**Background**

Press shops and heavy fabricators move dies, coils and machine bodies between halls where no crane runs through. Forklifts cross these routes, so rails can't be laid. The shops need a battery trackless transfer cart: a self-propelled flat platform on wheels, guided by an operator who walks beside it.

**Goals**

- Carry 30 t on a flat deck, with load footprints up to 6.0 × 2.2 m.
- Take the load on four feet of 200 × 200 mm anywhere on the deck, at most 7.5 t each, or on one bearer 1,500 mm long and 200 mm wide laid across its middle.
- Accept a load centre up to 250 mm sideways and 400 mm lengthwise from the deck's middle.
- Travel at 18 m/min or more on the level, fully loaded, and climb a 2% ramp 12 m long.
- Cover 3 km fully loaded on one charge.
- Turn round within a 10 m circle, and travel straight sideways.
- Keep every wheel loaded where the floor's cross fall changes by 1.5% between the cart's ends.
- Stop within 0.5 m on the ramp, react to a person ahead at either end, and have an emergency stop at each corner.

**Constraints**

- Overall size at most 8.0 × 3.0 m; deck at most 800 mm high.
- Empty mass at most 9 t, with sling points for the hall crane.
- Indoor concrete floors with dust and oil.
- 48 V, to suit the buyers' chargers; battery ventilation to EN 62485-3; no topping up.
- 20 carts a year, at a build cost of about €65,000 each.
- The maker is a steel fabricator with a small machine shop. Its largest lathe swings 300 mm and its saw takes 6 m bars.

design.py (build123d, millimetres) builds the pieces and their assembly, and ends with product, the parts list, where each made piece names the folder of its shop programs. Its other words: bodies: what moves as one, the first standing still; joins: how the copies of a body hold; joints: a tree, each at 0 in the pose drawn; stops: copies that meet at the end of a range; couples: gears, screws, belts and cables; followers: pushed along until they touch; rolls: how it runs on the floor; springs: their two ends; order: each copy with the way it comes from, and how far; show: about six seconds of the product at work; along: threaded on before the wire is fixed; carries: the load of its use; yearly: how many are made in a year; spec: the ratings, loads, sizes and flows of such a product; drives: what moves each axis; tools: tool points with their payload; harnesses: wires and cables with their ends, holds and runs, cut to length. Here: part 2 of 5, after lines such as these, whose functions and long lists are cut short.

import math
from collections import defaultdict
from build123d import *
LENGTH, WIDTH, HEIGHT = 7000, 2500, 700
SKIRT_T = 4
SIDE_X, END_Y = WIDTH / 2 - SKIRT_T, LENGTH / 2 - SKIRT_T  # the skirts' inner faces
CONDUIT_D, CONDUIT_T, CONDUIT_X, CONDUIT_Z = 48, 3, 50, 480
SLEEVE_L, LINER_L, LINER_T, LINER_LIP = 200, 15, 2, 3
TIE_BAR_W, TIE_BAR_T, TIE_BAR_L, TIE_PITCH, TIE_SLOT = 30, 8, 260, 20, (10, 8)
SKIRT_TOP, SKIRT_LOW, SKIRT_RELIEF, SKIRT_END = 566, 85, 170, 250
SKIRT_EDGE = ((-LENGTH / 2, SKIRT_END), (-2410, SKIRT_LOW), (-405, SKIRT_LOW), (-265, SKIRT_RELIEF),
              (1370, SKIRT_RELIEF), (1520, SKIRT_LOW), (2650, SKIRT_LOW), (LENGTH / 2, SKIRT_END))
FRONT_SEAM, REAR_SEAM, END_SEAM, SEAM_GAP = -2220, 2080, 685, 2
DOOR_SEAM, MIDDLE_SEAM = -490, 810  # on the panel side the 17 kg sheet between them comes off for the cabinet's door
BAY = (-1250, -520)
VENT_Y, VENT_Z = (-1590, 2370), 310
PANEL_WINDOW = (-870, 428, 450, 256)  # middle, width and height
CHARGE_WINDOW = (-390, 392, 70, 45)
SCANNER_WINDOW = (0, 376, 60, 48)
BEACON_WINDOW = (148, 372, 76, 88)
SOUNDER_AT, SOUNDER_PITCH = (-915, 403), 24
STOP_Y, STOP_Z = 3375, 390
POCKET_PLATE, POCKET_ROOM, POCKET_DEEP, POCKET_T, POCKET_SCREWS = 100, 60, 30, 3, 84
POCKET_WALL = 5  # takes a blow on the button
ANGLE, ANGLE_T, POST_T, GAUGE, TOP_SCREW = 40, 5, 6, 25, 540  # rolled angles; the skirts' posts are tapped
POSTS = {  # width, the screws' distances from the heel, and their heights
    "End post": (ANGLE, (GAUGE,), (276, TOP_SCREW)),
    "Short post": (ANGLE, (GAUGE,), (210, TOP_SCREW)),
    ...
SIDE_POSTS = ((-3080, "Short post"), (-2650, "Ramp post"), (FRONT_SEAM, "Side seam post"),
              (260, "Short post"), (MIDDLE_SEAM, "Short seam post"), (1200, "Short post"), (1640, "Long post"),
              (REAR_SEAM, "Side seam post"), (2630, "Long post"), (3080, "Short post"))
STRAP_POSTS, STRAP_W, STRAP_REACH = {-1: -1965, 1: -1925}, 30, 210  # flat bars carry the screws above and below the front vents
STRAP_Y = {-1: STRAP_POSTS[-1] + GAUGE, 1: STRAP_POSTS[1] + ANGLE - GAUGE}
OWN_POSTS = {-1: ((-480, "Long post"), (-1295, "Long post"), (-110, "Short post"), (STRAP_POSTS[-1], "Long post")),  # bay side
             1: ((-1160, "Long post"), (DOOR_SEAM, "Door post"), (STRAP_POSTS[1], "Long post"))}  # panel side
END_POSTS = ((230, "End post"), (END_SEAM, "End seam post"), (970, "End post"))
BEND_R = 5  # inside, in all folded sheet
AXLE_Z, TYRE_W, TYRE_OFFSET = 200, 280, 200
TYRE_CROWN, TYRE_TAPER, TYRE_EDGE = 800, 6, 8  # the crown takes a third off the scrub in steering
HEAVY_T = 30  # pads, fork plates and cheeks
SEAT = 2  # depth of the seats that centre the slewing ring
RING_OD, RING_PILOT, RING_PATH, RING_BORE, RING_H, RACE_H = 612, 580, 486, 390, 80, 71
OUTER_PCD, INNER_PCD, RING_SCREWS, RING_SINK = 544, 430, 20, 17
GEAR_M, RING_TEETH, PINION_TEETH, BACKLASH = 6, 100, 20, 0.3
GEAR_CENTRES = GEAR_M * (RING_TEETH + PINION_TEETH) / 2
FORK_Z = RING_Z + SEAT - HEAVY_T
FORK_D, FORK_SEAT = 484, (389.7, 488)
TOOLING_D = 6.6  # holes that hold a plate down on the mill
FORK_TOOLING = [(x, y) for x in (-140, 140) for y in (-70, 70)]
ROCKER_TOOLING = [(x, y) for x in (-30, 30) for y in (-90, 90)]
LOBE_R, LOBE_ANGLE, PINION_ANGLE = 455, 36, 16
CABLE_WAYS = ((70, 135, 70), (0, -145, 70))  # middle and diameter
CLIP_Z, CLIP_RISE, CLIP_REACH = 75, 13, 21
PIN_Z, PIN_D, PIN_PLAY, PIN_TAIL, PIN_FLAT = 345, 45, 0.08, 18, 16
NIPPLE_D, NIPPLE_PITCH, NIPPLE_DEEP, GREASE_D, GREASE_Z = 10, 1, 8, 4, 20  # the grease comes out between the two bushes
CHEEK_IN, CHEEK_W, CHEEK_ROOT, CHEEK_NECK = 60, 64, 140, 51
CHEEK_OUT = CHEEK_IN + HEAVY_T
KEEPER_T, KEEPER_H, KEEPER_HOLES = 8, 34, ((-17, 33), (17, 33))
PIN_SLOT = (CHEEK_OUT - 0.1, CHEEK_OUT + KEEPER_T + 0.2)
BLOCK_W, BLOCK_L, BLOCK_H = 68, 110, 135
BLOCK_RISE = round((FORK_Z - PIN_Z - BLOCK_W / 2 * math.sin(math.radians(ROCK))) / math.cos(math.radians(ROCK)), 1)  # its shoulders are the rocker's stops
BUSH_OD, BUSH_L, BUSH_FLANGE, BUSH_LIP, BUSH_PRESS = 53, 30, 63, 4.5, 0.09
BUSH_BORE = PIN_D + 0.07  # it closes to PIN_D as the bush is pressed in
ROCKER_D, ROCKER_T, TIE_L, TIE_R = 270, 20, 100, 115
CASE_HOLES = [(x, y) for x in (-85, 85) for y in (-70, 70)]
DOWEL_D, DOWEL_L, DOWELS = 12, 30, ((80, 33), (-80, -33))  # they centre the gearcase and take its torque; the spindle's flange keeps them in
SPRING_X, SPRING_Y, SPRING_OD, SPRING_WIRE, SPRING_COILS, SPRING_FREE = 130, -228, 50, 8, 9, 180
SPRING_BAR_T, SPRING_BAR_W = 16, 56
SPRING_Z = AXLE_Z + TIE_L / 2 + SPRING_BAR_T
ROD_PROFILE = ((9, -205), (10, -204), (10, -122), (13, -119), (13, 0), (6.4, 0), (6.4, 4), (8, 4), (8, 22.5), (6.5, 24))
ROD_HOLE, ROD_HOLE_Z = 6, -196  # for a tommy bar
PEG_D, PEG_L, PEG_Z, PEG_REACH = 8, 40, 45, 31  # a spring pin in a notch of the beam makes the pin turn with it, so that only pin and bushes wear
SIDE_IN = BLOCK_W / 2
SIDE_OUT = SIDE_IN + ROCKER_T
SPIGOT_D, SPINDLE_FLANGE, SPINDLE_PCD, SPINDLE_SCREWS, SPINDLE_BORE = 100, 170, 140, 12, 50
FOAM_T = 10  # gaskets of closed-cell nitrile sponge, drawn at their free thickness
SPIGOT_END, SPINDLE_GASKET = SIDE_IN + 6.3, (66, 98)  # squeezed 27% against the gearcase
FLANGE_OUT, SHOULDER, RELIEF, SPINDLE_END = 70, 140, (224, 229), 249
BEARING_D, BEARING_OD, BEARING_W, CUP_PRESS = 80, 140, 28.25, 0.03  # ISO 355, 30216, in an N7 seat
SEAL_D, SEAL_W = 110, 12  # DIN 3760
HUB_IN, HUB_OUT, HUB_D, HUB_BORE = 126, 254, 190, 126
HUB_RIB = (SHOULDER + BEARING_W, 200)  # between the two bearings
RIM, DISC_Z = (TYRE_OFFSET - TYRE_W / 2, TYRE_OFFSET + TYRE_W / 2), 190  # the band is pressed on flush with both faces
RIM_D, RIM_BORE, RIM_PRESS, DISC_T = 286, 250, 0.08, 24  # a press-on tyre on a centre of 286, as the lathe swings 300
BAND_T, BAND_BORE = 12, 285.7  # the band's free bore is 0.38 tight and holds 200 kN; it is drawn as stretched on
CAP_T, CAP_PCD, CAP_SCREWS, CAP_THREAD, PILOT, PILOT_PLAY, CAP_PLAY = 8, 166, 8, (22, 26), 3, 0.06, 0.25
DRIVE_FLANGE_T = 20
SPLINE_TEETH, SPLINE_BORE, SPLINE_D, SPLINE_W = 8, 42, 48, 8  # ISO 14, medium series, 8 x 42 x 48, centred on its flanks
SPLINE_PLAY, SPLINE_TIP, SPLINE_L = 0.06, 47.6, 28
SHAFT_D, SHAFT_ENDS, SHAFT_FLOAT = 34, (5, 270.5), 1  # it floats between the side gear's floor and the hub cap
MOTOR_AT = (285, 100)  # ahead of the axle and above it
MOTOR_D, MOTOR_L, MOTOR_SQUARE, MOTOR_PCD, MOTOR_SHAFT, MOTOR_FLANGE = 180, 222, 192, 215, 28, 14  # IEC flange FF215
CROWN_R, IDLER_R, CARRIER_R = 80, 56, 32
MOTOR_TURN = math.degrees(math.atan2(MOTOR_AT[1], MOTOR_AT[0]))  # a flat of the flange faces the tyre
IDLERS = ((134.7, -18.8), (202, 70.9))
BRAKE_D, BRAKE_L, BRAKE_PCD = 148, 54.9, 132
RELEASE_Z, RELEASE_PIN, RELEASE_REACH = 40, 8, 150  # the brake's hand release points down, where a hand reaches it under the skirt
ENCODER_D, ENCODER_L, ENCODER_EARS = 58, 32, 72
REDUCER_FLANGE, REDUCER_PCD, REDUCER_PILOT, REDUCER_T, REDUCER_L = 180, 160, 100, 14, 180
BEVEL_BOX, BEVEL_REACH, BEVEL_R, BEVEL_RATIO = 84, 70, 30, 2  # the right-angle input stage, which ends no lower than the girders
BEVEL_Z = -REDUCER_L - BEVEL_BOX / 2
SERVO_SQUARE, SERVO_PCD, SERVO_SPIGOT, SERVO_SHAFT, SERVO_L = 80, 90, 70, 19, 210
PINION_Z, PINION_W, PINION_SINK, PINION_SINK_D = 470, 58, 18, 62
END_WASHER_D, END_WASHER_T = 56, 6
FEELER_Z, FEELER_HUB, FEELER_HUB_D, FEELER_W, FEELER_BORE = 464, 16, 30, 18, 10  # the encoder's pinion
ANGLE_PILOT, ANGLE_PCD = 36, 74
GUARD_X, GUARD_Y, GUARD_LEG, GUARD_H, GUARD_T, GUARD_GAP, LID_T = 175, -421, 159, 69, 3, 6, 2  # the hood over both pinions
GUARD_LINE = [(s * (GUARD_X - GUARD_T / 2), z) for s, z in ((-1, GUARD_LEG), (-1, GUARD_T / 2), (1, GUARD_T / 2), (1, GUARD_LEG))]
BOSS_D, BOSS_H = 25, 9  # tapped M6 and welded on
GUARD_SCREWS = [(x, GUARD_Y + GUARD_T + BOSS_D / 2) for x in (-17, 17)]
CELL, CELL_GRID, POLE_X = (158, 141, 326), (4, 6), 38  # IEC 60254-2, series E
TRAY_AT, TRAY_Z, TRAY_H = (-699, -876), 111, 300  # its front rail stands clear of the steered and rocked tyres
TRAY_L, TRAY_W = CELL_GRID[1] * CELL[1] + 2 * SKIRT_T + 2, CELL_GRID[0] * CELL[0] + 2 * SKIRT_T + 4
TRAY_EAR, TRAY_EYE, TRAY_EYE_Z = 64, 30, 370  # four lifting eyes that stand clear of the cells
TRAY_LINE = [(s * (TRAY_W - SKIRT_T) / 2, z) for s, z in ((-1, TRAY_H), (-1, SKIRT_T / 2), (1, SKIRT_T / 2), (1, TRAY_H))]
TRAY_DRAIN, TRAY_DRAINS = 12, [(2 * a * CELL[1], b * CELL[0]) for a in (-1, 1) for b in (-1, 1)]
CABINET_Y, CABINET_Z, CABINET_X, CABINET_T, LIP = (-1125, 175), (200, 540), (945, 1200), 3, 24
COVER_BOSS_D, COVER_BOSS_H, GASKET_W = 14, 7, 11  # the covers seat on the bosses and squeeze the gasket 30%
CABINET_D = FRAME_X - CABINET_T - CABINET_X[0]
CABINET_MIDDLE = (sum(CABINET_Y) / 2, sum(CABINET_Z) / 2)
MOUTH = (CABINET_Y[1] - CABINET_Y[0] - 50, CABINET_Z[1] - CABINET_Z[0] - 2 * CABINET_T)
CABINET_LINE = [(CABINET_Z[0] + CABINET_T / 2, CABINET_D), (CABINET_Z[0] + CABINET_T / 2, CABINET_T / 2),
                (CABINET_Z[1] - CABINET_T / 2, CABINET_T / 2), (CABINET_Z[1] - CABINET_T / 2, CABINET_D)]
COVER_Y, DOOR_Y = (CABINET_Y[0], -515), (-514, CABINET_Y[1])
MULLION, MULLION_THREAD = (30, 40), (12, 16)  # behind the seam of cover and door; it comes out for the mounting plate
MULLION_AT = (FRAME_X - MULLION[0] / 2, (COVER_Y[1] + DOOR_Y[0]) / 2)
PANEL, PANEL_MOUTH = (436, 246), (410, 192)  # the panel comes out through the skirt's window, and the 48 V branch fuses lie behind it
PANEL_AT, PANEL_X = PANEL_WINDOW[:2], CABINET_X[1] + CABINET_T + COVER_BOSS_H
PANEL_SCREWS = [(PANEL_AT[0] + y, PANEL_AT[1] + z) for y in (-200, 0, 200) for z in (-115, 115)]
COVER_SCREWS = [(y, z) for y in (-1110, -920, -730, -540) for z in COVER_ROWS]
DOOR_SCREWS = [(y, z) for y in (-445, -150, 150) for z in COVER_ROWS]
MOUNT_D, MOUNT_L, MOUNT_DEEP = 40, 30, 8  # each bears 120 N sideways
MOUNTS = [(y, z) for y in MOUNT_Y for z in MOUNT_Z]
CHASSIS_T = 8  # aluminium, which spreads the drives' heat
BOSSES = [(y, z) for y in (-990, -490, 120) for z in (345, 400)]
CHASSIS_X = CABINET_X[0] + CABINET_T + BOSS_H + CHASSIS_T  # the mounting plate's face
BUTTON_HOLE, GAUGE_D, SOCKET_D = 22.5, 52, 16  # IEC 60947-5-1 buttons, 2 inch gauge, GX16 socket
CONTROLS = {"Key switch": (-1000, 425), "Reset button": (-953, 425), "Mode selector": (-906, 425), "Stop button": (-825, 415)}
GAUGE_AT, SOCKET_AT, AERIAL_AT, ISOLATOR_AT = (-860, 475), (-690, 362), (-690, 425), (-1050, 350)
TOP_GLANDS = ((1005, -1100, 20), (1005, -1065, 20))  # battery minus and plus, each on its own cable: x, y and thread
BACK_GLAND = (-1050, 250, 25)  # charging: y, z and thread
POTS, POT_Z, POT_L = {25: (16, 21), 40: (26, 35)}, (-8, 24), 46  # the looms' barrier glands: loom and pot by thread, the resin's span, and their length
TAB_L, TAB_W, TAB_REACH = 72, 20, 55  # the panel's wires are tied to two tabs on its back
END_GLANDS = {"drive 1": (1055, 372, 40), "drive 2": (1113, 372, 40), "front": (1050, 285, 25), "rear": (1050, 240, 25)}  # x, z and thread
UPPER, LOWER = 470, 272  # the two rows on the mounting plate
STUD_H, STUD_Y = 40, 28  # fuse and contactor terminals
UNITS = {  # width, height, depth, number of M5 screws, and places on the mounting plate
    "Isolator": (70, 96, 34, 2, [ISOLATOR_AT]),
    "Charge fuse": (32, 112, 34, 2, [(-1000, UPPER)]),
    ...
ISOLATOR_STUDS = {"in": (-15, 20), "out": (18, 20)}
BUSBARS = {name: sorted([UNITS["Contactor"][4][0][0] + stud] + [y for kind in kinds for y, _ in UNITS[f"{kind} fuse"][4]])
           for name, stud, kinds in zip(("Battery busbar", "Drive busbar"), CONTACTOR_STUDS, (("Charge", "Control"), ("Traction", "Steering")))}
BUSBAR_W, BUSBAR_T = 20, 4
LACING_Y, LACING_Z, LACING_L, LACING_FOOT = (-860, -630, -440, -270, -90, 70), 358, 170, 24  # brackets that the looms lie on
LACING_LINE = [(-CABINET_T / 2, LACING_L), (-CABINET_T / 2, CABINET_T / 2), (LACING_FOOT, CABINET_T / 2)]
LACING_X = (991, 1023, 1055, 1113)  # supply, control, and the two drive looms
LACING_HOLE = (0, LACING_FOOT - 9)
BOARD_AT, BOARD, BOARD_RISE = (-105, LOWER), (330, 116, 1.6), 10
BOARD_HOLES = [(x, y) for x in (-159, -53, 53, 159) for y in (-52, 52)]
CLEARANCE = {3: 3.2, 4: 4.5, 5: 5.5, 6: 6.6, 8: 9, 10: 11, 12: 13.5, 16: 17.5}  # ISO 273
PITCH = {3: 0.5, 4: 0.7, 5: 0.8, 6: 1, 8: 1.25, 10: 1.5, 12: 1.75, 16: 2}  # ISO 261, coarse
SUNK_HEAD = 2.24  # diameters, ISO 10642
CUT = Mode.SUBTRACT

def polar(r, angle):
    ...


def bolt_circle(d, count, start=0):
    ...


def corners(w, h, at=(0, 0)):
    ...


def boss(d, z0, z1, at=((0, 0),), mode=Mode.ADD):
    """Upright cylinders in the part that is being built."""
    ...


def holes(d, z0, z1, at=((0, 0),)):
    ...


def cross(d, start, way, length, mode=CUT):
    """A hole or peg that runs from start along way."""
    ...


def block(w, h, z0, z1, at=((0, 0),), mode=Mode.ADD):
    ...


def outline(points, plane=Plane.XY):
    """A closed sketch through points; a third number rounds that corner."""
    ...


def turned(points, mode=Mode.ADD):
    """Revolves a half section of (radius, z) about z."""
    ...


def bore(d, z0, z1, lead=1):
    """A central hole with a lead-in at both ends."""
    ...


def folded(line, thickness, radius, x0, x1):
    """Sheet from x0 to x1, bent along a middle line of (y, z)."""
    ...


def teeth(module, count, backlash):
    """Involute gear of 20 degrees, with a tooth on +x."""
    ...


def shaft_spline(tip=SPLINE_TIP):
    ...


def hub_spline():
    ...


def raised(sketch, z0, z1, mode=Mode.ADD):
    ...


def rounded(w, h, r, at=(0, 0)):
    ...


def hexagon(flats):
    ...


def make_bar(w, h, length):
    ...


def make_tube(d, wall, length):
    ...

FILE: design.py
# ================================================================ Skirts

def wheel_vent():
    """The pierced wheel over each station: hub, two rings of arcs, and the deck above them."""
    with BuildSketch(mode=Mode.PRIVATE) as vent:
        Circle(32)
        with Locations((0, 82)):
            Rectangle(84, 38)
        for radius, width, start, end in ((94, 24, 7, 86), (146, 16, 4, 41), (146, 16, 48, 96)):
            for s in (-1, 1):
                angles = [s * a - 90 for a in (start, (start + end) / 2, end)]
                with BuildLine():
                    inner = ThreePointArc(*[polar(radius - width / 2, a) for a in angles])
                    outer = ThreePointArc(*[polar(radius + width / 2, a) for a in angles])
                    Line(inner @ 0, outer @ 0)
                    Line(inner @ 1, outer @ 1)
                make_face()
        for s in (-1, 1):
            add(outline([(s * x, y) for x, y in ((64, 102), (175, 102), (175, 44), (158, 44), (158, 85), (64, 85))]))
    return vent.sketch


def window(x, y, w, h):
    raised(rounded(w, h, 5, (x, y)), 0, SKIRT_T, CUT)


def make_side_skirt(y0, y1, opening=None, side=-1):
    """The side skirt between y0 and y1, with the vents and the stop button's cut-out that fall on it."""
    with BuildPart() as skirt:
        with BuildSketch():
            Polygon(*SKIRT_EDGE, (LENGTH / 2, SKIRT_TOP), (-LENGTH / 2, SKIRT_TOP), align=None)
            with Locations((y0, 0)):
                Rectangle(y1 - y0, HEIGHT, align=Align.MIN, mode=Mode.INTERSECT)
        extrude(amount=SKIRT_T)
        for y in VENT_Y:
            if y0 < y < y1:
                raised(Pos(y, VENT_Z) * wheel_vent(), 0, SKIRT_T, CUT)
        for y in (-STOP_Y, STOP_Y):
            if y0 < y < y1:
                size = POCKET_ROOM + 2 * POCKET_WALL + 1
                window(y, STOP_Z, size, size)
                holes(4, 0, SKIRT_T, corners(POCKET_SCREWS, POCKET_SCREWS, (y, STOP_Z)))
        if opening:
            window(*opening)
        holes(CLEARANCE[6], 0, SKIRT_T, [p for p in side_screws(side) if y0 < p[0] < y1])
    return skirt.part


def post_screws(posts):
    """Where the screws of these posts lie along the skirt."""
    points = []
    for at, name in posts:
        _, gauges, heights = POSTS[name]
        points += [(at + g - sum(gauges) / len(gauges), z) for g in gauges for z in heights]
    return points


def side_screws(side):
    straps = [(STRAP_Y[side] + STRAP_REACH, z) for z in POSTS["Long post"][2]]
    return post_screws([*SIDE_POSTS, *OWN_POSTS[side], *[(s * (END_Y - GAUGE), "Corner post") for s in (-1, 1)]]) + straps


def end_screws():
    return post_screws([(s * x, name) for x, name in (*END_POSTS, (SIDE_X - GAUGE, "Corner post")) for s in (-1, 1)])


def make_front_skirt():
    return make_side_skirt(-LENGTH / 2, FRONT_SEAM - SEAM_GAP / 2)


def make_wheel_skirt():
    return make_side_skirt(FRONT_SEAM + SEAM_GAP / 2, BAY[0])


def make_bay_skirt():
    return make_side_skirt(BAY[1], MIDDLE_SEAM - SEAM_GAP / 2, CHARGE_WINDOW)


def make_panel_skirt():
    return make_side_skirt(FRONT_SEAM + SEAM_GAP / 2, DOOR_SEAM - SEAM_GAP / 2, PANEL_WINDOW, side=1)


def make_service_skirt():
    return make_side_skirt(DOOR_SEAM + SEAM_GAP / 2, MIDDLE_SEAM - SEAM_GAP / 2, side=1)


def make_middle_skirt():
    return make_side_skirt(MIDDLE_SEAM + SEAM_GAP / 2, REAR_SEAM - SEAM_GAP / 2)


def make_rear_skirt():
    return make_side_skirt(REAR_SEAM + SEAM_GAP / 2, LENGTH / 2)


SOUNDER_HOLES = [(SOUNDER_AT[0] + s * SOUNDER_PITCH / 2, SOUNDER_AT[1]) for s in (-1, 1)]


def make_end_skirt(x0, x1, openings=(), fixings=()):
    with BuildPart() as skirt:
        with BuildSketch():
            with Locations((x0 + SEAM_GAP / 2, SKIRT_END)):
                Rectangle(x1 - x0 - SEAM_GAP, SKIRT_TOP - SKIRT_END, align=Align.MIN)
        extrude(amount=SKIRT_T)
        for opening in openings:
            window(*opening)
        holes(CLEARANCE[6], 0, SKIRT_T, [p for p in (*end_screws(), *fixings) if x0 < p[0] < x1])
    return skirt.part


def make_sensor_skirt():
    return make_end_skirt(-END_SEAM, END_SEAM, (SCANNER_WINDOW, BEACON_WINDOW))


def make_corner_skirt():
    return make_end_skirt(END_SEAM, SIDE_X)


def make_sounder_skirt():
    return make_end_skirt(-SIDE_X, -END_SEAM, fixings=SOUNDER_HOLES)


def make_stop_pocket():
    outside = POCKET_ROOM + 2 * POCKET_WALL
    with BuildPart() as pocket:
        raised(rounded(POCKET_PLATE, POCKET_PLATE, 3), 0, POCKET_T)
        raised(rounded(outside, outside, 6), -POCKET_DEEP - POCKET_WALL, 0)
        raised(rounded(POCKET_ROOM, POCKET_ROOM, 3), -POCKET_DEEP, POCKET_T, CUT)
        holes(BUTTON_HOLE, -POCKET_DEEP - POCKET_WALL, -POCKET_DEEP)
        holes(CLEARANCE[4], 0, POCKET_T, corners(POCKET_SCREWS, POCKET_SCREWS))
    return pocket.part


# ================================================================ Forks and rockers

STEERING_AT, FEELER_AT = polar(GEAR_CENTRES, -90 - PINION_ANGLE), polar(GEAR_CENTRES, PINION_ANGLE - 90)
REDUCER_HOLES, ANGLE_HOLES = bolt_circle(REDUCER_PCD, 6), bolt_circle(ANGLE_PCD, 3, 30)
SPRINGS_AT = [(s * SPRING_X, SPRING_Y) for s in (-1, 1)]


def around(centre, points):
    return [(centre[0] + x, centre[1] + y) for x, y in points]


def race_seat():
    """Seat and screw holes for the inner race; the raised middle is its pilot."""
    inner, outer = (d / 2 for d in FORK_SEAT)
    turned([(inner - 0.5, HEAVY_T), (inner, HEAVY_T - 0.5), (inner, HEAVY_T - SEAT), (outer, HEAVY_T - SEAT), (outer, HEAVY_T)], CUT)
    holes(CLEARANCE[16], 0, HEAVY_T, bolt_circle(INNER_PCD, RING_SCREWS))
    holes(TOOLING_D, 0, HEAVY_T, FORK_TOOLING)


def make_drive_fork_plate():
    with BuildPart() as plate:
        with BuildSketch():
            with BuildLine():  # the lobe carries the steering drive, and its flanks meet the stops
                rim = CenterArc((0, 0), LOBE_R, -90 - LOBE_ANGLE, 2 * LOBE_ANGLE)
                Polyline(rim @ 1, (0, 0), rim @ 0)
            make_face()
            Circle(FORK_D / 2)
        extrude(amount=HEAVY_T)
        race_seat()
        for x, y, d in CABLE_WAYS:
            holes(d, 0, HEAVY_T, [(x, y)])
        holes(REDUCER_PILOT, 0, HEAVY_T, [STEERING_AT])
        holes(10, 0, HEAVY_T, around(STEERING_AT, REDUCER_HOLES))
        holes(ANGLE_PILOT, 0, HEAVY_T, [FEELER_AT])
        holes(8, 0, HEAVY_T, around(FEELER_AT, ANGLE_HOLES))
        holes(16, 0, HEAVY_T, SPRINGS_AT)
        holes(CLEARANCE[6], 0, HEAVY_T, GUARD_SCREWS)
    return plate.part


def make_pinion_guard():
    with BuildPart() as guard:
        folded(GUARD_LINE, GUARD_T, BEND_R, 0, GUARD_H)
    return guard.part


def make_guard_lid():
    r, mouth = BEND_R + GUARD_T, GUARD_Y + GUARD_LEG
    with BuildPart() as lid:
        raised(outline([(-GUARD_X, GUARD_Y, r), (GUARD_X, GUARD_Y, r), (GUARD_X, mouth), (-GUARD_X, mouth)]), 0, LID_T)
        holes(RING_OD + 2 * GUARD_GAP, 0, LID_T)
    return lid.part


def make_fork_cheek():
    r, top = CHEEK_W / 2, FORK_Z - PIN_Z
    with BuildPart() as cheek:
        with BuildSketch():
            with BuildLine():
                Polyline((r, 0), (r, CHEEK_NECK), (CHEEK_ROOT / 2, top - 6), (CHEEK_ROOT / 2, top),
                         (-CHEEK_ROOT / 2, top), (-CHEEK_ROOT / 2, top - 6), (-r, CHEEK_NECK), (-r, 0))
                CenterArc((0, 0), r, 180, 180)
            make_face()
        extrude(amount=HEAVY_T)
        bore(PIN_D, 0, HEAVY_T)
        holes(8, 0, HEAVY_T, KEEPER_HOLES)
    return cheek.part


def make_rocker_side():
    with BuildPart() as side:
        boss(ROCKER_D, 0, ROCKER_T)
        r = SPIGOT_D / 2
        turned([(0, 0), (r, 0), (r, ROCKER_T - 1), (r + 1, ROCKER_T), (0, ROCKER_T)], CUT)
        holes(12, 0, ROCKER_T, bolt_circle(SPINDLE_PCD, SPINDLE_SCREWS))
        holes(CLEARANCE[12], 0, ROCKER_T, CASE_HOLES)
        holes(DOWEL_D, 0, ROCKER_T, DOWELS)
        holes(TOOLING_D, 0, ROCKER_T, ROCKER_TOOLING)
    return side.part


def make_pivot_block():
    with BuildPart() as pivot:
        block(BLOCK_W, BLOCK_H, -BLOCK_L / 2, BLOCK_L / 2, [(0, BLOCK_RISE - BLOCK_H / 2)])
        bore(BUSH_OD, -BLOCK_L / 2, BLOCK_L / 2)
    return pivot.part


def make_rocker_tie():
    return make_bar(TIE_L, ROCKER_T, BLOCK_W)


def make_rocker_bush():
    r, seat, flange = BUSH_BORE / 2, (BUSH_OD + BUSH_PRESS) / 2, BUSH_FLANGE / 2
    with BuildPart() as bush:
        turned([(r + 0.5, -BUSH_LIP), (flange, -BUSH_LIP), (flange, 0), (seat, 0), (seat, BUSH_L - 2), (seat - 0.6, BUSH_L),
                (r + 0.5, BUSH_L), (r, BUSH_L - 0.5), (r, 0.5 - BUSH_LIP)])
    return bush.part


def make_rocker_pin():
    r, end = (PIN_D - PIN_PLAY) / 2, CHEEK_OUT + PIN_TAIL
    with BuildPart() as pin:
        turned([(0, -CHEEK_OUT), (r - 1.5, -CHEEK_OUT), (r, 4 - CHEEK_OUT), (r, end - 1), (r - 1, end), (0, end)])
        block(PIN_D, PIN_D, *PIN_SLOT, [(0, PIN_FLAT + PIN_D / 2)], CUT)  # the keeper's slot
        holes(NIPPLE_D, end - NIPPLE_DEEP, end)
        way, floor = (NIPPLE_D - NIPPLE_PITCH) / 2, GREASE_Z - GREASE_D
        turned([(0, end), (way, end), (way, floor), (0, floor - 0.6 * way)], CUT)
        cross(GREASE_D, (0, 0, GREASE_Z), (1, 0, 0), PIN_D)
    return pin.part


def make_keeper_plate():
    with BuildPart() as keeper:
        raised(rounded(CHEEK_W - 4, KEEPER_H, 3, (0, PIN_FLAT + 0.1 + KEEPER_H / 2)), 0, KEEPER_T)
        holes(CLEARANCE[8], 0, KEEPER_T, KEEPER_HOLES)
    return keeper.part


def make_spring_bar():
    near, far, tip = SPRING_Y + SPRING_BAR_W / 2, SPRING_Y - SPRING_BAR_W / 2, SPRING_X + 36
    half = [(BLOCK_W / 2, ROCKER_T / 2 - TIE_R), (BLOCK_W / 2, near, 4), (tip, near, 10), (tip, far, 10)]
    with BuildPart() as bar:
        with BuildSketch():
            add(outline(half + [(-p[0], *p[1:]) for p in half[::-1]]))
            with Locations(*SPRINGS_AT):
                SlotOverall(33, 22, mode=CUT)
        extrude(amount=SPRING_BAR_T)
    return bar.part


def make_guide_rod():
    with BuildPart() as rod:
        turned([(0, ROD_PROFILE[0][1]), *ROD_PROFILE, (0, ROD_PROFILE[-1][1])])
        cross(ROD_HOLE, (-15, 0, ROD_HOLE_Z), (1, 0, 0), 30)
    return rod.part


def make_rocker_spring():
    return make_tube(SPRING_OD, SPRING_WIRE, FORK_Z - SPRING_Z)


# ================================================================ Hubs and gears

def spindle_outside():
    """From the threaded end to the flange's rim."""
    r, land, rim = BEARING_D / 2, SEAL_D / 2, SPINDLE_FLANGE / 2
    seat = r - 0.01  # g6, as the hub turns
    return [(r - 1.5, SPINDLE_END), (r, SPINDLE_END - 1.5), (r, RELIEF[1]), (r - 1.6, RELIEF[1]), (r - 1.6, RELIEF[0]), (seat, RELIEF[0]),
            (seat, SHOULDER, 2), (land - 1, SHOULDER), (land, SHOULDER - 2), (land, FLANGE_OUT, 3), (rim - 1, FLANGE_OUT), (rim, FLANGE_OUT - 1), (rim, SIDE_OUT)]


def spindle_spigot():
    r = (SPIGOT_D - PILOT_PLAY) / 2
    return [(r - 1, SPIGOT_END), (r, SPIGOT_END + 1), (r, SIDE_OUT)]


def make_spindle():
    with BuildPart() as spindle:
        turned([(SPINDLE_BORE / 2, SPINDLE_END), *spindle_outside(), *spindle_spigot()[::-1], (SPINDLE_BORE / 2, SPIGOT_END)])
        holes(CLEARANCE[12], SIDE_OUT, FLANGE_OUT, bolt_circle(SPINDLE_PCD, SPINDLE_SCREWS))
    return spindle.part


def make_spindle_gasket():
    return make_tube(SPINDLE_GASKET[1], (SPINDLE_GASKET[1] - SPINDLE_GASKET[0]) / 2, FOAM_T)


DRAFT = math.tan(math.radians(2))


def wheel_dish(hub_end, rim_end):
    """The cast hollow on one side of the wheel's disc, from the hub out to the rim."""
    disc = DISC_Z + math.copysign(DISC_T / 2, rim_end - DISC_Z)
    hub, rim = HUB_D / 2 + 5, RIM_BORE / 2 - 2
    return [(hub - DRAFT * abs(hub_end - disc), hub_end), (hub, disc, 8), (rim, disc, 8), (rim + DRAFT * abs(rim_end - disc), rim_end)]


def bearing_seat(mouth, shoulder):
    s, r = math.copysign(1, shoulder - mouth), (BEARING_OD - CUP_PRESS) / 2
    return [(r + 0.6, mouth), (r, mouth + s), (r, shoulder), (HUB_BORE / 2, shoulder)]


def make_wheel_centre():
    r = (RIM_D + RIM_PRESS) / 2
    with BuildPart() as centre:
        turned([*bearing_seat(HUB_IN, HUB_RIB[0])[::-1], *wheel_dish(HUB_IN, RIM[0]), (r - 1, RIM[0]), (r, RIM[0] + 4), (r, RIM[1]),
                *wheel_dish(HUB_OUT, RIM[1])[::-1], *bearing_seat(HUB_OUT, HUB_RIB[1])])
        for d, depth in zip((10, 10 - PITCH[10]), CAP_THREAD):
            holes(d, HUB_OUT - depth, HUB_OUT, bolt_circle(CAP_PCD, CAP_SCREWS))
    return centre.part


def hub_pilot(length):
    r = (BEARING_OD - CAP_PLAY) / 2
    return [(r - 0.5, -length), (r, 0.5 - length), (r, 0), (HUB_D / 2, 0)]


def make_hub_cap():
    with BuildPart() as cap:
        turned([(0, 0.5 - PILOT), *hub_pilot(PILOT - 0.5), (HUB_D / 2, CAP_T - 1), (HUB_D / 2 - 1, CAP_T), (0, CAP_T)])
        holes(CLEARANCE[10], 0, CAP_T, bolt_circle(CAP_PCD, CAP_SCREWS))
    return cap.part


def make_drive_flange():
    floor = DRIVE_FLANGE_T - PILOT
    with BuildPart() as flange:
        turned([(0, -PILOT), *hub_pilot(PILOT), (HUB_D / 2, DRIVE_FLANGE_T), *bearing_seat(DRIVE_FLANGE_T, floor)[:3], (0, floor)])
        raised(hub_spline(), -PILOT, floor, CUT)
        holes(CLEARANCE[10], 0, DRIVE_FLANGE_T, bolt_circle(CAP_PCD, CAP_SCREWS))
    return flange.part


def half_shaft_blank():
    tip, (a, b) = SPLINE_TIP / 2, SHAFT_ENDS
    end = [(tip - 1, 0), (tip, 1), (tip, SPLINE_L - 10), (SHAFT_D / 2, SPLINE_L + 2)]
    return [(r, a + z) for r, z in end] + [(r, b - z) for r, z in end[::-1]]


def make_half_shaft():
    with BuildPart() as shaft:
        turned([(0, SHAFT_ENDS[0]), *half_shaft_blank(), (0, SHAFT_ENDS[1])])
        raised(shaft_spline(SPLINE_D), *SHAFT_ENDS, Mode.INTERSECT)
    return shaft.part


def make_steering_pinion():
    with BuildPart() as pinion:
        raised(teeth(GEAR_M, PINION_TEETH, backlash=BACKLASH), 0, PINION_W)
        turned([(0, PINION_W), (PINION_SINK_D / 2, PINION_W), (PINION_SINK_D / 2, PINION_W - PINION_SINK, 1), (0, PINION_W - PINION_SINK)], CUT)
        raised(hub_spline(), 0, PINION_W, CUT)
    return pinion.part


def make_end_washer():
    return make_tube(END_WASHER_D, (END_WASHER_D - CLEARANCE[12]) / 2, END_WASHER_T)


def make_encoder_pinion():
    with BuildPart() as pinion:
        raised(teeth(GEAR_M, PINION_TEETH, backlash=BACKLASH), FEELER_HUB, FEELER_HUB + FEELER_W)
        boss(FEELER_HUB_D, 0, FEELER_HUB)
        holes(FEELER_BORE, 0, FEELER_HUB + FEELER_W)
        cross(5, (0, 0, FEELER_HUB / 2), (1, 0, 0), FEELER_HUB_D)
    return pinion.part


# ================================================================ Battery tray and cabinet

def make_battery_tray():
    with BuildPart() as tray:
        folded(TRAY_LINE, SKIRT_T, BEND_R, -TRAY_L / 2, TRAY_L / 2)
        holes(TRAY_DRAIN, 0, SKIRT_T, TRAY_DRAINS)
    return tray.part


def make_tray_end():
    half, eyes = TRAY_W / 2 - SKIRT_T, [(s * CELL[0], TRAY_EYE_Z) for s in (-1, 1)]
    with BuildPart() as end:
        raised(outline([(-half, SKIRT_T, BEND_R + 1), (half, SKIRT_T, BEND_R + 1), (half, TRAY_H), (-half, TRAY_H)]), 0, SKIRT_T)
        block(TRAY_EAR, TRAY_EYE_Z - TRAY_H, 0, SKIRT_T, [(x, (z + TRAY_H) / 2) for x, z in eyes])
        boss(TRAY_EAR, 0, SKIRT_T, eyes)
        holes(TRAY_EYE, 0, SKIRT_T, eyes)
    return end.part

def make_cabinet_body():
    with BuildPart() as body:
        folded(CABINET_LINE, CABINET_T, BEND_R, *CABINET_Y)
        holes(CLEARANCE[8], 0, CABINET_T, MOUNTS)
        holes(BACK_GLAND[2] + 0.5, 0, CABINET_T, [BACK_GLAND[:2]])
        cross(CLEARANCE[6], (MULLION_AT[1], CABINET_Z[0], MULLION_AT[0] - CABINET_X[0]), (0, 1, 0), CABINET_Z[1] - CABINET_Z[0])
        for x, y, d in TOP_GLANDS:
            cross(d + 0.5, (y, CABINET_Z[1], x - CABINET_X[0]), (0, -1, 0), CABINET_T)
    return body.part


def make_cabinet_end(glands=()):
    low, high = CABINET_Z[0] + CABINET_T, CABINET_Z[1] - CABINET_T
    back, front = CABINET_X[0] + CABINET_T, CABINET_X[0] + CABINET_D
    with BuildPart() as end:
        raised(outline([(back, low, BEND_R + 1), (front, low), (front, high), (back, high, BEND_R + 1)]), 0, CABINET_T)
        for x, z, d in glands:
            holes(d + 0.5, 0, CABINET_T, [(x, z)])
    return end.part


def make_gland_plate():
    return make_cabinet_end(END_GLANDS.values())


def make_plate_boss():
    return make_tube(BOSS_D, (BOSS_D - 6) / 2, BOSS_H)


def make_cover_boss():
    return make_tube(COVER_BOSS_D, (COVER_BOSS_D - 6) / 2, COVER_BOSS_H)


def unit_holes(name):
    w, h, _, count, _ = UNITS[name]
    return corners(w - 14, h - 12) if count == 4 else [(0, s * (h - 12) / 2) for s in (-1, 1)]


def chassis_holes():
    return [p for name, unit in UNITS.items() for at in unit[4] for p in around(at, unit_holes(name))]


def lacing_holes():
    return [(y, LACING_Z + LACING_HOLE[1]) for y in LACING_Y]


def make_lacing_bracket():
    with BuildPart() as bracket:
        folded(LACING_LINE, CABINET_T, CABINET_T, -TIE_BAR_W / 2, TIE_BAR_W / 2)
        holes(CLEARANCE[5], 0, CABINET_T, [LACING_HOLE])
        with Locations(*[(0, 0, x - CHASSIS_X + s * 8) for x in LACING_X for s in (-1, 1)]):
            Box(TIE_SLOT[0], 3 * CABINET_T, TIE_SLOT[1], mode=CUT)
    return bracket.part


def cabinet_sheet(span, margin, thickness=CABINET_T):
    """A flat sheet over span, as high as the cabinet with this margin."""
    raised(rounded(span[1] - span[0], CABINET_Z[1] - CABINET_Z[0] + 2 * margin, 4, (sum(span) / 2, CABINET_MIDDLE[1])), 0, thickness)


def make_cabinet_frame():
    with BuildPart() as frame:
        cabinet_sheet(CABINET_Y, LIP)
        raised(rounded(MOUTH[0], MOUTH[1] + 1, 4, CABINET_MIDDLE), 0, CABINET_T, CUT)
        holes(CLEARANCE[8], 0, CABINET_T, COVER_SCREWS + DOOR_SCREWS)  # behind the bosses
    return frame.part


def make_cabinet_mullion():
    with BuildPart() as mullion:
        block(*MULLION, 0, MOUTH[1])
        for d, depth in zip((6, 6 - PITCH[6]), MULLION_THREAD):
            holes(d, 0, depth)
            holes(d, MOUTH[1] - depth, MOUTH[1])
    return mullion.part


def make_cabinet_gasket():
    with BuildPart() as gasket:
        raised(rounded(MOUTH[0] + 2 * GASKET_W, MOUTH[1] + 2 * GASKET_W, GASKET_W, CABINET_MIDDLE), 0, FOAM_T)
        for s in (-1, 1):
            near, far = MULLION_AT[1] + s * MULLION[1] / 2, CABINET_MIDDLE[0] + s * MOUTH[0] / 2
            raised(rounded(abs(far - near), MOUTH[1], 4, ((near + far) / 2, CABINET_MIDDLE[1])), 0, FOAM_T, CUT)
    return gasket.part


def make_mounting_plate():
    with BuildPart() as plate:
        cabinet_sheet((CABINET_Y[0] + 30, CABINET_Y[1] - 30), -10, CHASSIS_T)
        holes(CLEARANCE[6], 0, CHASSIS_T, BOSSES)
        holes(BACK_GLAND[2] + 15, 0, CHASSIS_T, [BACK_GLAND[:2]])
        holes(5, 0, CHASSIS_T, chassis_holes() + lacing_holes())
        holes(3, 0, CHASSIS_T, around(BOARD_AT, BOARD_HOLES))
    return plate.part


def make_cabinet_cover():
    with BuildPart() as cover:
        cabinet_sheet(COVER_Y, LIP)
        raised(rounded(*PANEL_MOUTH, 4, PANEL_AT), 0, CABINET_T, CUT)
        holes(CLEARANCE[6], 0, CABINET_T, COVER_SCREWS)
        holes(CLEARANCE[8], 0, CABINET_T, PANEL_SCREWS)  # behind the bosses
    return cover.part


def make_panel_gasket():
    with BuildPart() as gasket:
        raised(rounded(PANEL_MOUTH[0] + 2 * GASKET_W, PANEL_MOUTH[1] + 2 * GASKET_W, GASKET_W, PANEL_AT), 0, FOAM_T)
        raised(rounded(*PANEL_MOUTH, 4, PANEL_AT), 0, FOAM_T, CUT)
    return gasket.part


def make_control_panel():
    with BuildPart() as panel:
        raised(rounded(*PANEL, 4, PANEL_AT), 0, CABINET_T)
        holes(CLEARANCE[6], 0, CABINET_T, PANEL_SCREWS)
        holes(BUTTON_HOLE, 0, CABINET_T, [*CONTROLS.values(), ISOLATOR_AT])
        holes(GAUGE_D + 0.5, 0, CABINET_T, [GAUGE_AT])
        holes(SOCKET_D + 0.3, 0, CABINET_T, [SOCKET_AT, AERIAL_AT])
    return panel.part


def make_tie_tab():
    with BuildPart() as tab:
        raised(outline([(0, -TAB_W / 2), (TAB_L, -TAB_W / 2, 4), (TAB_L, TAB_W / 2, 4), (0, TAB_W / 2)]), 0, CABINET_T)
        block(*TIE_SLOT[::-1], 0, CABINET_T, [(TAB_REACH + s * 8, 0) for s in (-1, 1)], CUT)
    return tab.part


def make_cabinet_door():
    with BuildPart() as door:
        cabinet_sheet(DOOR_Y, LIP)
        holes(CLEARANCE[6], 0, CABINET_T, DOOR_SCREWS)
    return door.part


def make_busbar(name):
    studs = BUSBARS[name]
    with BuildPart() as bar:
        raised(rounded(studs[-1] - studs[0] + 26, BUSBAR_W, 3, ((studs[0] + studs[-1]) / 2, 0)), 0, BUSBAR_T)
        holes(CLEARANCE[8], 0, BUSBAR_T, [(y, 0) for y in studs])
    return bar.part


def make_battery_busbar():
    (y, z), = around((ISOLATOR_AT[0], ISOLATOR_AT[1] - UPPER - STUD_Y), [ISOLATOR_STUDS["out"]])
    first, half = BUSBARS["Battery busbar"][0], BUSBAR_W / 2
    with BuildPart() as bar:  # its leg runs down to the isolator
        add(make_busbar("Battery busbar"))
        raised(outline([(first - half, half), (y - half, half, 3), (y - half, z - 13, 3), (y + half, z - 13, 3), (y + half, -half, 3), (first - half, -half)]), 0, BUSBAR_T)
        holes(CLEARANCE[8], 0, BUSBAR_T, [(y, z)])
    return bar.part


def make_drive_busbar():
    return make_busbar("Drive busbar")


def make_interface_board():
    with BuildPart() as board:
        block(*BOARD[:2], 0, BOARD[2])
        holes(CLEARANCE[3], 0, BOARD[2], BOARD_HOLES)
    return board.part


# ================================================================ Standard parts

def make_cap_screw(d, length):  # ISO 4762
    head, key = {3: (5.5, 2.5), 4: (7, 3), 5: (8.5, 4), 6: (10, 5), 8: (13, 6), 10: (16, 8), 12: (18, 10), 16: (24, 14)}[d]
    with BuildPart() as screw:
        boss(d, -length, 0)
        boss(head, 0, d)
        raised(hexagon(key), 0.45 * d, d, CUT)
    return screw.part


def make_button_screw(d, length):  # ISO 7380
    head, high, key = {4: (7.6, 2.2, 2.5), 6: (10.5, 3.3, 4)}[d]
    with BuildPart() as screw:
        turned([(0, -length), (d / 2, -length), (d / 2, 0), (head / 2, 0), (0.45 * head, 0.4 * high), (0.24 * head, high), (0, high)])
        raised(hexagon(key), 0.4 * high, high, CUT)
    return screw.part


def make_sunk_screw(d, length):  # ISO 10642
    r = d * SUNK_HEAD / 2
    with BuildPart() as screw:
        turned([(0, -length), (d / 2, -length), (d / 2, d / 2 - r), (r, 0), (0, 0)])
        raised(hexagon(0.625 * d), -0.4 * d, 0, CUT)
    return screw.part


def make_set_screw(d, length):  # ISO 4026
    with BuildPart() as screw:
        boss(d, -length, 0)
        raised(hexagon(d / 2), -d / 2, 0, CUT)
    return screw.part


def make_nut(d):  # ISO 4032
    flats, high = {5: (8, 4.7), 6: (10, 5.2), 8: (13, 6.8)}[d]
    with BuildPart() as nut:
        raised(hexagon(flats), 0, high)
        holes(d, 0, high)
    return nut.part


def make_dowel():  # ISO 8735
    with BuildPart() as dowel:
        boss(DOWEL_D + 0.015, -DOWEL_L, 0)  # m6
        chamfer(dowel.edges().filter_by(GeomType.CIRCLE), 1)
        holes(5, -12, 0)
    return dowel.part


def make_spring_pin():  # ISO 8752, drawn as driven in
    with BuildPart() as pin:
        boss(PEG_D, -PEG_L, 0)
        chamfer(pin.edges().filter_by(GeomType.CIRCLE), 0.75)
        holes(PEG_D - 3, -PEG_L, 0)
        block(1, PEG_D, -PEG_L, 0, [(0, -PEG_D / 2)], CUT)
    return pin.part


def make_grease_nipple():  # DIN 71412 A
    with BuildPart() as nipple:
        boss(NIPPLE_D, -5.5, 0)
        chamfer(nipple.edges().group_by(Axis.Z)[0], 0.6)
        raised(Rot(0, 0, 30) * hexagon(11), 0, 3)
        turned([(0, 3), (3, 3), (2.45, 4.4), (2.45, 5.8), (3.25, 6.8), (3.25, 7.9), (1.6, 10.5), (1, 10.5), (1, 10), (0, 10)])
        with Locations((0, 0, 9.6)):
            Sphere(0.9)
        holes(2.5, -5.5, 3)
    return nipple.part


def make_core_plug():  # DIN 443, drawn as pressed in
    r = SPINDLE_BORE / 2 + 0.04
    with BuildPart() as plug:
        turned([(r - 1.2, 0), (r, 0), (r, 14, 3), (0, 14), (0, 12.8), (r - 1.2, 12.8, 1.8)])
    return plug.part


def make_liner(d, length):
    """A ribbed bush that keeps a loom off a cut edge; its lip lies on z = 0."""
    r, inner = d / 2, d / 2 - LINER_T
    with BuildPart() as liner:
        turned([(inner, -length, 1), (r - 0.5, -length), (r + 0.04, 2 - length), (r + 0.04, 0), (r + LINER_LIP, 0), (r + LINER_LIP, LINER_LIP), (inner, LINER_LIP, LINER_LIP)])
    return liner.part


def make_conduit_bush():
    return make_liner(CONDUIT_D - 2 * CONDUIT_T, LINER_L)


def make_fork_grommet():
    return make_liner(CABLE_WAYS[0][2], HEAVY_T)


def make_standoff():
    with BuildPart() as standoff:
        raised(hexagon(5.5), 0, BOARD_RISE)
        boss(3, -6, 0)
        holes(3, 3, BOARD_RISE)
    return standoff.part


def make_thin_nut(d, flats):
    """The nut behind a panel 3 thick."""
    with BuildPart() as nut:
        raised(hexagon(flats), -CABINET_T - 4, -CABINET_T)
        holes(d, -CABINET_T - 4, -CABINET_T)
    return nut.part


def make_gland(d, cable, length=26):
    with BuildPart() as gland:
        boss(d, -10, 0)
        raised(hexagon(d + 5), 0, 6)
        turned([(0, 6), (d / 2 + 2, 6), (d / 2 + 2, length, 4), (0, length)])
        holes(cable, -10, length)
    return gland.part


def make_barrier_gland(d):
    """Its cap nut grips the end of the loom's braid, and the wires lie fanned out in the pot behind it."""
    loom, pot = POTS[d]
    with BuildPart() as gland:
        add(make_gland(d, loom, POT_L))
        holes(pot, *POT_Z)
    return gland.part


def make_gland_resin(d):
    loom, pot = POTS[d]
    with BuildPart() as resin:  # it seals round every single wire; only what lies outside the loom is drawn
        boss(pot, *POT_Z)
        holes(loom, *POT_Z)
    return resin.part


def make_loom_clip(d):
    """Rubber-lined P-clip; the loom runs along y, and the foot lies on z = 0."""
    with BuildPart() as clip:
        cross(2 * CLIP_RISE, (0, -7.5, CLIP_RISE), (0, 1, 0), 15, Mode.ADD)
        block(CLIP_REACH + 8, 15, 0, 2, [(CLIP_REACH / 2 + 4, 0)])
        cross(d, (0, -7.5, CLIP_RISE), (0, 1, 0), 15)
        holes(CLEARANCE[6], 0, 2, [(CLIP_REACH, 0)])
    return clip.part


def make_rubber_mount():
    with BuildPart() as mount:
        boss(MOUNT_D, 0, MOUNT_L)
        holes(8, 0, MOUNT_DEEP)
        holes(8, MOUNT_L - MOUNT_DEEP, MOUNT_L)
    return mount.part


def make_bearing_cup():
    with BuildPart() as cup:
        turned([(58.2, 0), (BEARING_OD / 2, 0, 2), (BEARING_OD / 2, 22), (64.5, 22)])
    return cup.part


def make_bearing_cone():
    with BuildPart() as cone:  # the rollers and their cage are drawn as one ring
        turned([(BEARING_D / 2, 2.25), (47.5, 2.25), (47.5, 6), (58.95, 2.8), (63.85, 19.9), (54.7, 22.4), (54.7, BEARING_W), (BEARING_D / 2, BEARING_W, 2.5)])
    return cone.part


def make_hub_seal():
    r, rim = SEAL_D / 2, BEARING_OD / 2
    with BuildPart() as seal:
        turned([(r + 3, 0), (rim, 0), (rim, SEAL_W - 1), (rim - 1, SEAL_W), (rim - 4, SEAL_W), (rim - 4, 3.5), (r + 4, 3.5), (r + 4, SEAL_W - 1), (r + 2.5, SEAL_W - 1), (r, 8.5)])
    return seal.part


def make_locknut():
    with BuildPart() as nut:
        turned([(BEARING_D / 2, 0), (47.5, 0), (52.5, 3), (52.5, 18), (BEARING_D / 2, 18)])
        with PolarLocations(52.5, 4):
            Box(7, 8, 36, mode=CUT)
    return nut.part


def make_tyre_band():
    with BuildPart() as band:
        boss(RIM_D + 2 * BAND_T, -TYRE_W / 2, TYRE_W / 2)
        bore(RIM_D, -TYRE_W / 2, TYRE_W / 2, 2)
    return band.part


def make_tyre_tread():
    r, half = RIM_D / 2 + BAND_T, TYRE_W / 2
    edge = half - TYRE_TAPER
    shoulder = AXLE_Z - TYRE_CROWN + math.sqrt(TYRE_CROWN ** 2 - edge ** 2)
    with BuildPart() as tread:
        with BuildSketch(Plane.XZ) as profile:
            with BuildLine():
                Polyline((shoulder, edge), (r, half), (r, -half), (shoulder, -edge))
                ThreePointArc((shoulder, -edge), (AXLE_Z, 0), (shoulder, edge))
            make_face()
            fillet(profile.vertices().group_by(Axis.X)[-1], TYRE_EDGE)
        revolve(axis=Axis.Z)
    return tread.part


# ================================================================ Bought drives; their own teeth are drawn as pitch cylinders

def raceway(r, play):
    """The crossed rollers' square section, where it stands out beyond r."""
    reach = RING_PATH / 2 + 14 + play
    return [(r, RING_H / 2 - (reach - r)), (reach, RING_H / 2), (r, RING_H / 2 + (reach - r))]


def make_toothed_race():
    low, top, r = RING_H - RACE_H, RING_H - 11, RING_PATH / 2 + 1
    with BuildPart() as race:
        raised(teeth(GEAR_M, RING_TEETH, backlash=BACKLASH), low, top)
        turned([(0, top), (RING_PILOT / 2, top), (RING_PILOT / 2, RING_H - 0.5), (RING_PILOT / 2 - 0.5, RING_H), (0, RING_H)])
        turned([(0, low), (r, low), *raceway(r, 0.05), (r, RING_H), (0, RING_H)], CUT)
        holes(CLEARANCE[16], low, RING_H, bolt_circle(OUTER_PCD, RING_SCREWS))
        holes(26, low, low + RING_SINK, bolt_circle(OUTER_PCD, RING_SCREWS))
        nipples = bolt_circle(OUTER_PCD, 2, 180 / RING_SCREWS)  # sunk between the screws, and greased from below
        holes(20, low, low + 12, nipples)
        boss(6.5, low + 1, low + 12, nipples)
    return race.part


def make_inner_race():
    r = RING_PATH / 2 - 1
    with BuildPart() as race:
        turned([(0, 0), (r, 0), *raceway(r, 0), (r, RACE_H), (0, RACE_H)])
        bore(RING_BORE, 0, RACE_H, 0.5)
        holes(16, 0, 34, bolt_circle(INNER_PCD, RING_SCREWS))
    return race.part


MOTOR_HOLES = bolt_circle(MOTOR_PCD, 4, 45 + MOTOR_TURN)
GEAR_HALF, SIDE_GEAR_D, SLEEVE_D = 22, 60, 40


def make_gearcase():
    flange = around(MOTOR_AT, bolt_circle(MOTOR_SQUARE * math.sqrt(2), 4, MOTOR_TURN - 45))
    with BuildPart() as case:
        raised(outline([(-102, -92, 12), (200, -92, 40), *[(*p, 25) for p in flange[:3]], (150, 92), (-102, 92, 12)]), 1 - SIDE_IN, SIDE_IN)
        boss(MOTOR_D, -140, 1 - SIDE_IN, [MOTOR_AT])  # planetary head
        boss(120, -150, -140, [MOTOR_AT])
        for at, r in (((0, 0), CROWN_R), (IDLERS[0], IDLER_R), (IDLERS[1], IDLER_R), (MOTOR_AT, CARRIER_R)):
            holes(2 * r + 4, -GEAR_HALF - 0.1, GEAR_HALF + 0.1, [at])
        holes(SIDE_GEAR_D + 0.1, -SIDE_IN, SIDE_IN)
        holes(SPIGOT_D, SIDE_IN - 1, SIDE_IN)  # spot face for the spindle's gasket
        holes(35.1, -28.1, 28.1, IDLERS)
        holes(56.1, -45, SIDE_IN, [MOTOR_AT])
        holes(154, -130, -42, [MOTOR_AT])
        holes(MOTOR_D, SIDE_IN - 4.5, SIDE_IN, [MOTOR_AT])
        holes(12, SIDE_IN - 26, SIDE_IN, CASE_HOLES + around(MOTOR_AT, MOTOR_HOLES))
        holes(DOWEL_D, SIDE_OUT - DOWEL_L - 0.5, SIDE_IN, DOWELS)
        cross(20, (MOTOR_AT[0], MOTOR_AT[1] + 85, -90), (0, 1, 0), 20, Mode.ADD)  # breather
        cross(22, (160, -90, 0), (0, -1, 0), 10, Mode.ADD)  # drain plug
    return case.part


def make_differential():
    with BuildPart() as wheel:  # the final wheel is the cage of a flat spur-gear differential, whose four pairs of planets lie in its rim
        boss(2 * CROWN_R - 0.5, -GEAR_HALF, GEAR_HALF)
        holes(SIDE_GEAR_D + 0.1, -GEAR_HALF, GEAR_HALF)
        holes(76.1, -14.05, 14.05)
    return wheel.part


def make_side_gear():
    with BuildPart() as gear:
        turned([(0, 0.15), (38, 0.15), (38, 14), (SIDE_GEAR_D / 2, 14), (SIDE_GEAR_D / 2, SIDE_IN - 2), (0, SIDE_IN - 2)])
        raised(hub_spline(), SHAFT_ENDS[0] - SHAFT_FLOAT, SIDE_IN, CUT)
    return gear.part


def make_idler():
    with BuildPart() as idler:
        boss(2 * IDLER_R - 0.5, -GEAR_HALF, GEAR_HALF)
        boss(35, -28, 28)
    return idler.part


def make_planet_carrier():
    with BuildPart() as carrier:
        boss(2 * CARRIER_R - 0.5, -GEAR_HALF, GEAR_HALF)
        boss(56, -44, 28)
        boss(150, -128, -44)
        holes(SLEEVE_D + 0.1, -120.1, 28)
    return carrier.part


def keyed(d, key, z0, z1, mode=Mode.ADD):
    """A shaft with its parallel key on +y, or the bore that takes it (DIN 6885)."""
    boss(d, z0, z1, mode=mode)
    block(key, d / 2 + 0.4 * key, z0, z1, [(0, d / 4 + 0.2 * key)], mode)


def make_sun_shaft():
    with BuildPart() as shaft:
        boss(SLEEVE_D, -120, 28)
        keyed(MOTOR_SHAFT, 8, SIDE_IN - 61, 28, CUT)
    return shaft.part


TERMINAL_BOX = Rot(0, 0, 30) * Plane(origin=(MOTOR_D / 2 + 4, 0, 176), x_dir=(0, 1, 0), z_dir=(1, 0, 0)).location  # on its floor; the leads leave along x
BOX_SIZE, BOX_AT, BOX_H, BOX_ENTRY = (64, 74), (13, 0), 16, (10, 5)  # the entry's bore and height
MOTOR_STUDS, BOX_SCREWS = [(0, -19), (0, 19)], [(-10, 0), (36, 0)]
MOTOR_PAD = Rot(0, 0, 128) * Plane(origin=(MOTOR_D / 2 + 16, 0, 90), x_dir=(0, -1, 0), z_dir=(1, 0, 0)).location  # carries the loom's clip
BRAKE_HOLES = bolt_circle(BRAKE_PCD, 3, 30)
TAIL_D = 25


def terminal_box():
    """Each stud has a chamber and a sealed entry of its own."""
    wall = BOX_AT[0] + BOX_SIZE[0] / 2
    with BuildPart() as box:
        raised(rounded(*BOX_SIZE, 5, BOX_AT), -24, BOX_H)
        for _, y in MOTOR_STUDS:
            cross(16, (wall, y, BOX_ENTRY[1]), (1, 0, 0), 4, Mode.ADD)
            cross(BOX_ENTRY[0], (BOX_AT[0], y, BOX_ENTRY[1]), (1, 0, 0), BOX_SIZE[0])
            raised(rounded(BOX_SIZE[0] - 6, 28, 3, (BOX_AT[0], y)), 0, BOX_H, CUT)
        boss(8, 0, STUD_L, MOTOR_STUDS)
        holes(4, BOX_H - 10, BOX_H, BOX_SCREWS)
    return box.part


def make_terminal_lid():
    with BuildPart() as lid:
        raised(rounded(*BOX_SIZE, 5, BOX_AT), 0, LID_T)
        holes(CLEARANCE[4], 0, LID_T, BOX_SCREWS)
    return lid.part


def make_motor_stator():
    with BuildPart() as stator:
        raised(Rot(0, 0, MOTOR_TURN) * rounded(MOTOR_SQUARE, MOTOR_SQUARE, 25), 0, MOTOR_FLANGE)
        turned([(0, -4), (MOTOR_D / 2 - 1, -4), (MOTOR_D / 2 - 0.02, -3), (MOTOR_D / 2 - 0.02, MOTOR_L, 8), (0, MOTOR_L)])
        add(TERMINAL_BOX * terminal_box())
        with Locations(MOTOR_PAD * Pos(CLIP_REACH / 2, 0, -12)):
            Box(40, 20, 24)
            with Locations((CLIP_REACH / 2, 0, 6)):
                Cylinder(3, 12, mode=CUT)
        holes(116, 18, MOTOR_L - 16)
        holes(30.06, -4, MOTOR_L)
        holes(CLEARANCE[12], 0, MOTOR_FLANGE, MOTOR_HOLES)
        holes(6, MOTOR_L - 14, MOTOR_L, BRAKE_HOLES)
    return stator.part


def make_motor_rotor():
    with BuildPart() as rotor:
        keyed(MOTOR_SHAFT, 8, -60, -6)
        boss(30, -6, MOTOR_L)
        boss(40, 18.1, MOTOR_L - 16.1)
        boss(114, 30, 160)  # armature
        boss(80, 168, 200)  # commutator
        keyed(TAIL_D, 8, MOTOR_L, MOTOR_L + 25)
        boss(12, MOTOR_L, MOTOR_L + BRAKE_L + ENCODER_L + 8)
    return rotor.part


ENCODER_HOLES = bolt_circle(ENCODER_EARS, 2, 45)
SOCKET_WAY = (*polar(1, 135), 0)  # into the valley between motor and tyre
BRAKE_SOCKET, ENCODER_SOCKET = (*polar(BRAKE_D / 2 + 10, 135), 30), (*polar(ENCODER_D / 2 + 10, 135), 20)


def make_brake_body():
    with BuildPart() as brake:
        boss(BRAKE_D, 10.3, BRAKE_L)
        boss(11, 0, 10.3, BRAKE_HOLES)
        holes(43, 0, BRAKE_L)
        holes(CLEARANCE[6], 0, BRAKE_L, BRAKE_HOLES)
        holes(4, BRAKE_L - 10, BRAKE_L, ENCODER_HOLES)
        m12_socket(BRAKE_SOCKET, SOCKET_WAY)
        for s in (-1, 1):
            cross(RELEASE_PIN, (s * BRAKE_D / 2, 0, RELEASE_Z), (-s, 0, 0), RELEASE_PIN)
    return brake.part


def make_brake_lever():
    yoke, z = BRAKE_D / 2 + 5, (RELEASE_Z - RELEASE_PIN, RELEASE_Z + RELEASE_PIN)
    with BuildPart() as lever:  # thrown over and latched, it frees the wheels for towing
        boss(2 * yoke, *z)
        holes(BRAKE_D + 2, *z)
        block(2 * yoke, yoke, *z, [(0, yoke / 2 + RELEASE_PIN)], CUT)
        for s in (-1, 1):
            cross(RELEASE_PIN, (s * (yoke - 1), 0, RELEASE_Z), (-s, 0, 0), RELEASE_PIN + 4, Mode.ADD)
        cross(RELEASE_PIN, (0, -RELEASE_REACH, RELEASE_Z), (0, 1, 0), RELEASE_REACH - yoke + 2, Mode.ADD)
        cross(2 * RELEASE_PIN, (0, -RELEASE_REACH, RELEASE_Z), (0, 1, 0), 25, Mode.ADD)  # grip
    return lever.part


def make_brake_disc():
    with BuildPart() as disc:
        boss(119, 0.15, 10.15)
        boss(42, 0.15, 25)
        keyed(TAIL_D, 8, 0, 25, CUT)
    return disc.part


def m12_socket(mouth, out, d=12):
    """A round socket that stands 10 out of its housing (IEC 61076-2-101)."""
    inward = -Vector(out)
    cross(d, mouth, inward, 12, Mode.ADD)
    cross(d - 3, mouth, inward, 9)
    cross(d / 6, mouth, inward, 9, Mode.ADD)  # the contacts


def make_motor_encoder():
    with BuildPart() as encoder:
        boss(ENCODER_D, 0, ENCODER_L)
        raised(Rot(0, 0, 45) * rounded(ENCODER_EARS + 12, 14, 5), 0, 2)
        holes(24.1, 0, ENCODER_L)
        holes(44, 12, 16)
        holes(CLEARANCE[4], 0, 2, ENCODER_HOLES)
        m12_socket(ENCODER_SOCKET, SOCKET_WAY)
    return encoder.part


def make_encoder_hub():
    with BuildPart() as hub:
        boss(24, 1, ENCODER_L + 8)
        boss(42, 12.1, 15.9)  # code disc
        holes(12, 1, ENCODER_L + 8)
        cross(4, (0, 0, ENCODER_L + 4), (1, 0, 0), 12)
    return hub.part


SERVO_HOLES = bolt_circle(SERVO_PCD, 4, 45)
SERVO_FACE = Plane(origin=(BEVEL_REACH, 0, BEVEL_Z), x_dir=(0, 0, 1), z_dir=(-1, 0, 0)).location  # on the reducer
SHAFT_TOP = PINION_Z + PINION_W - PINION_SINK - FORK_Z - 0.5
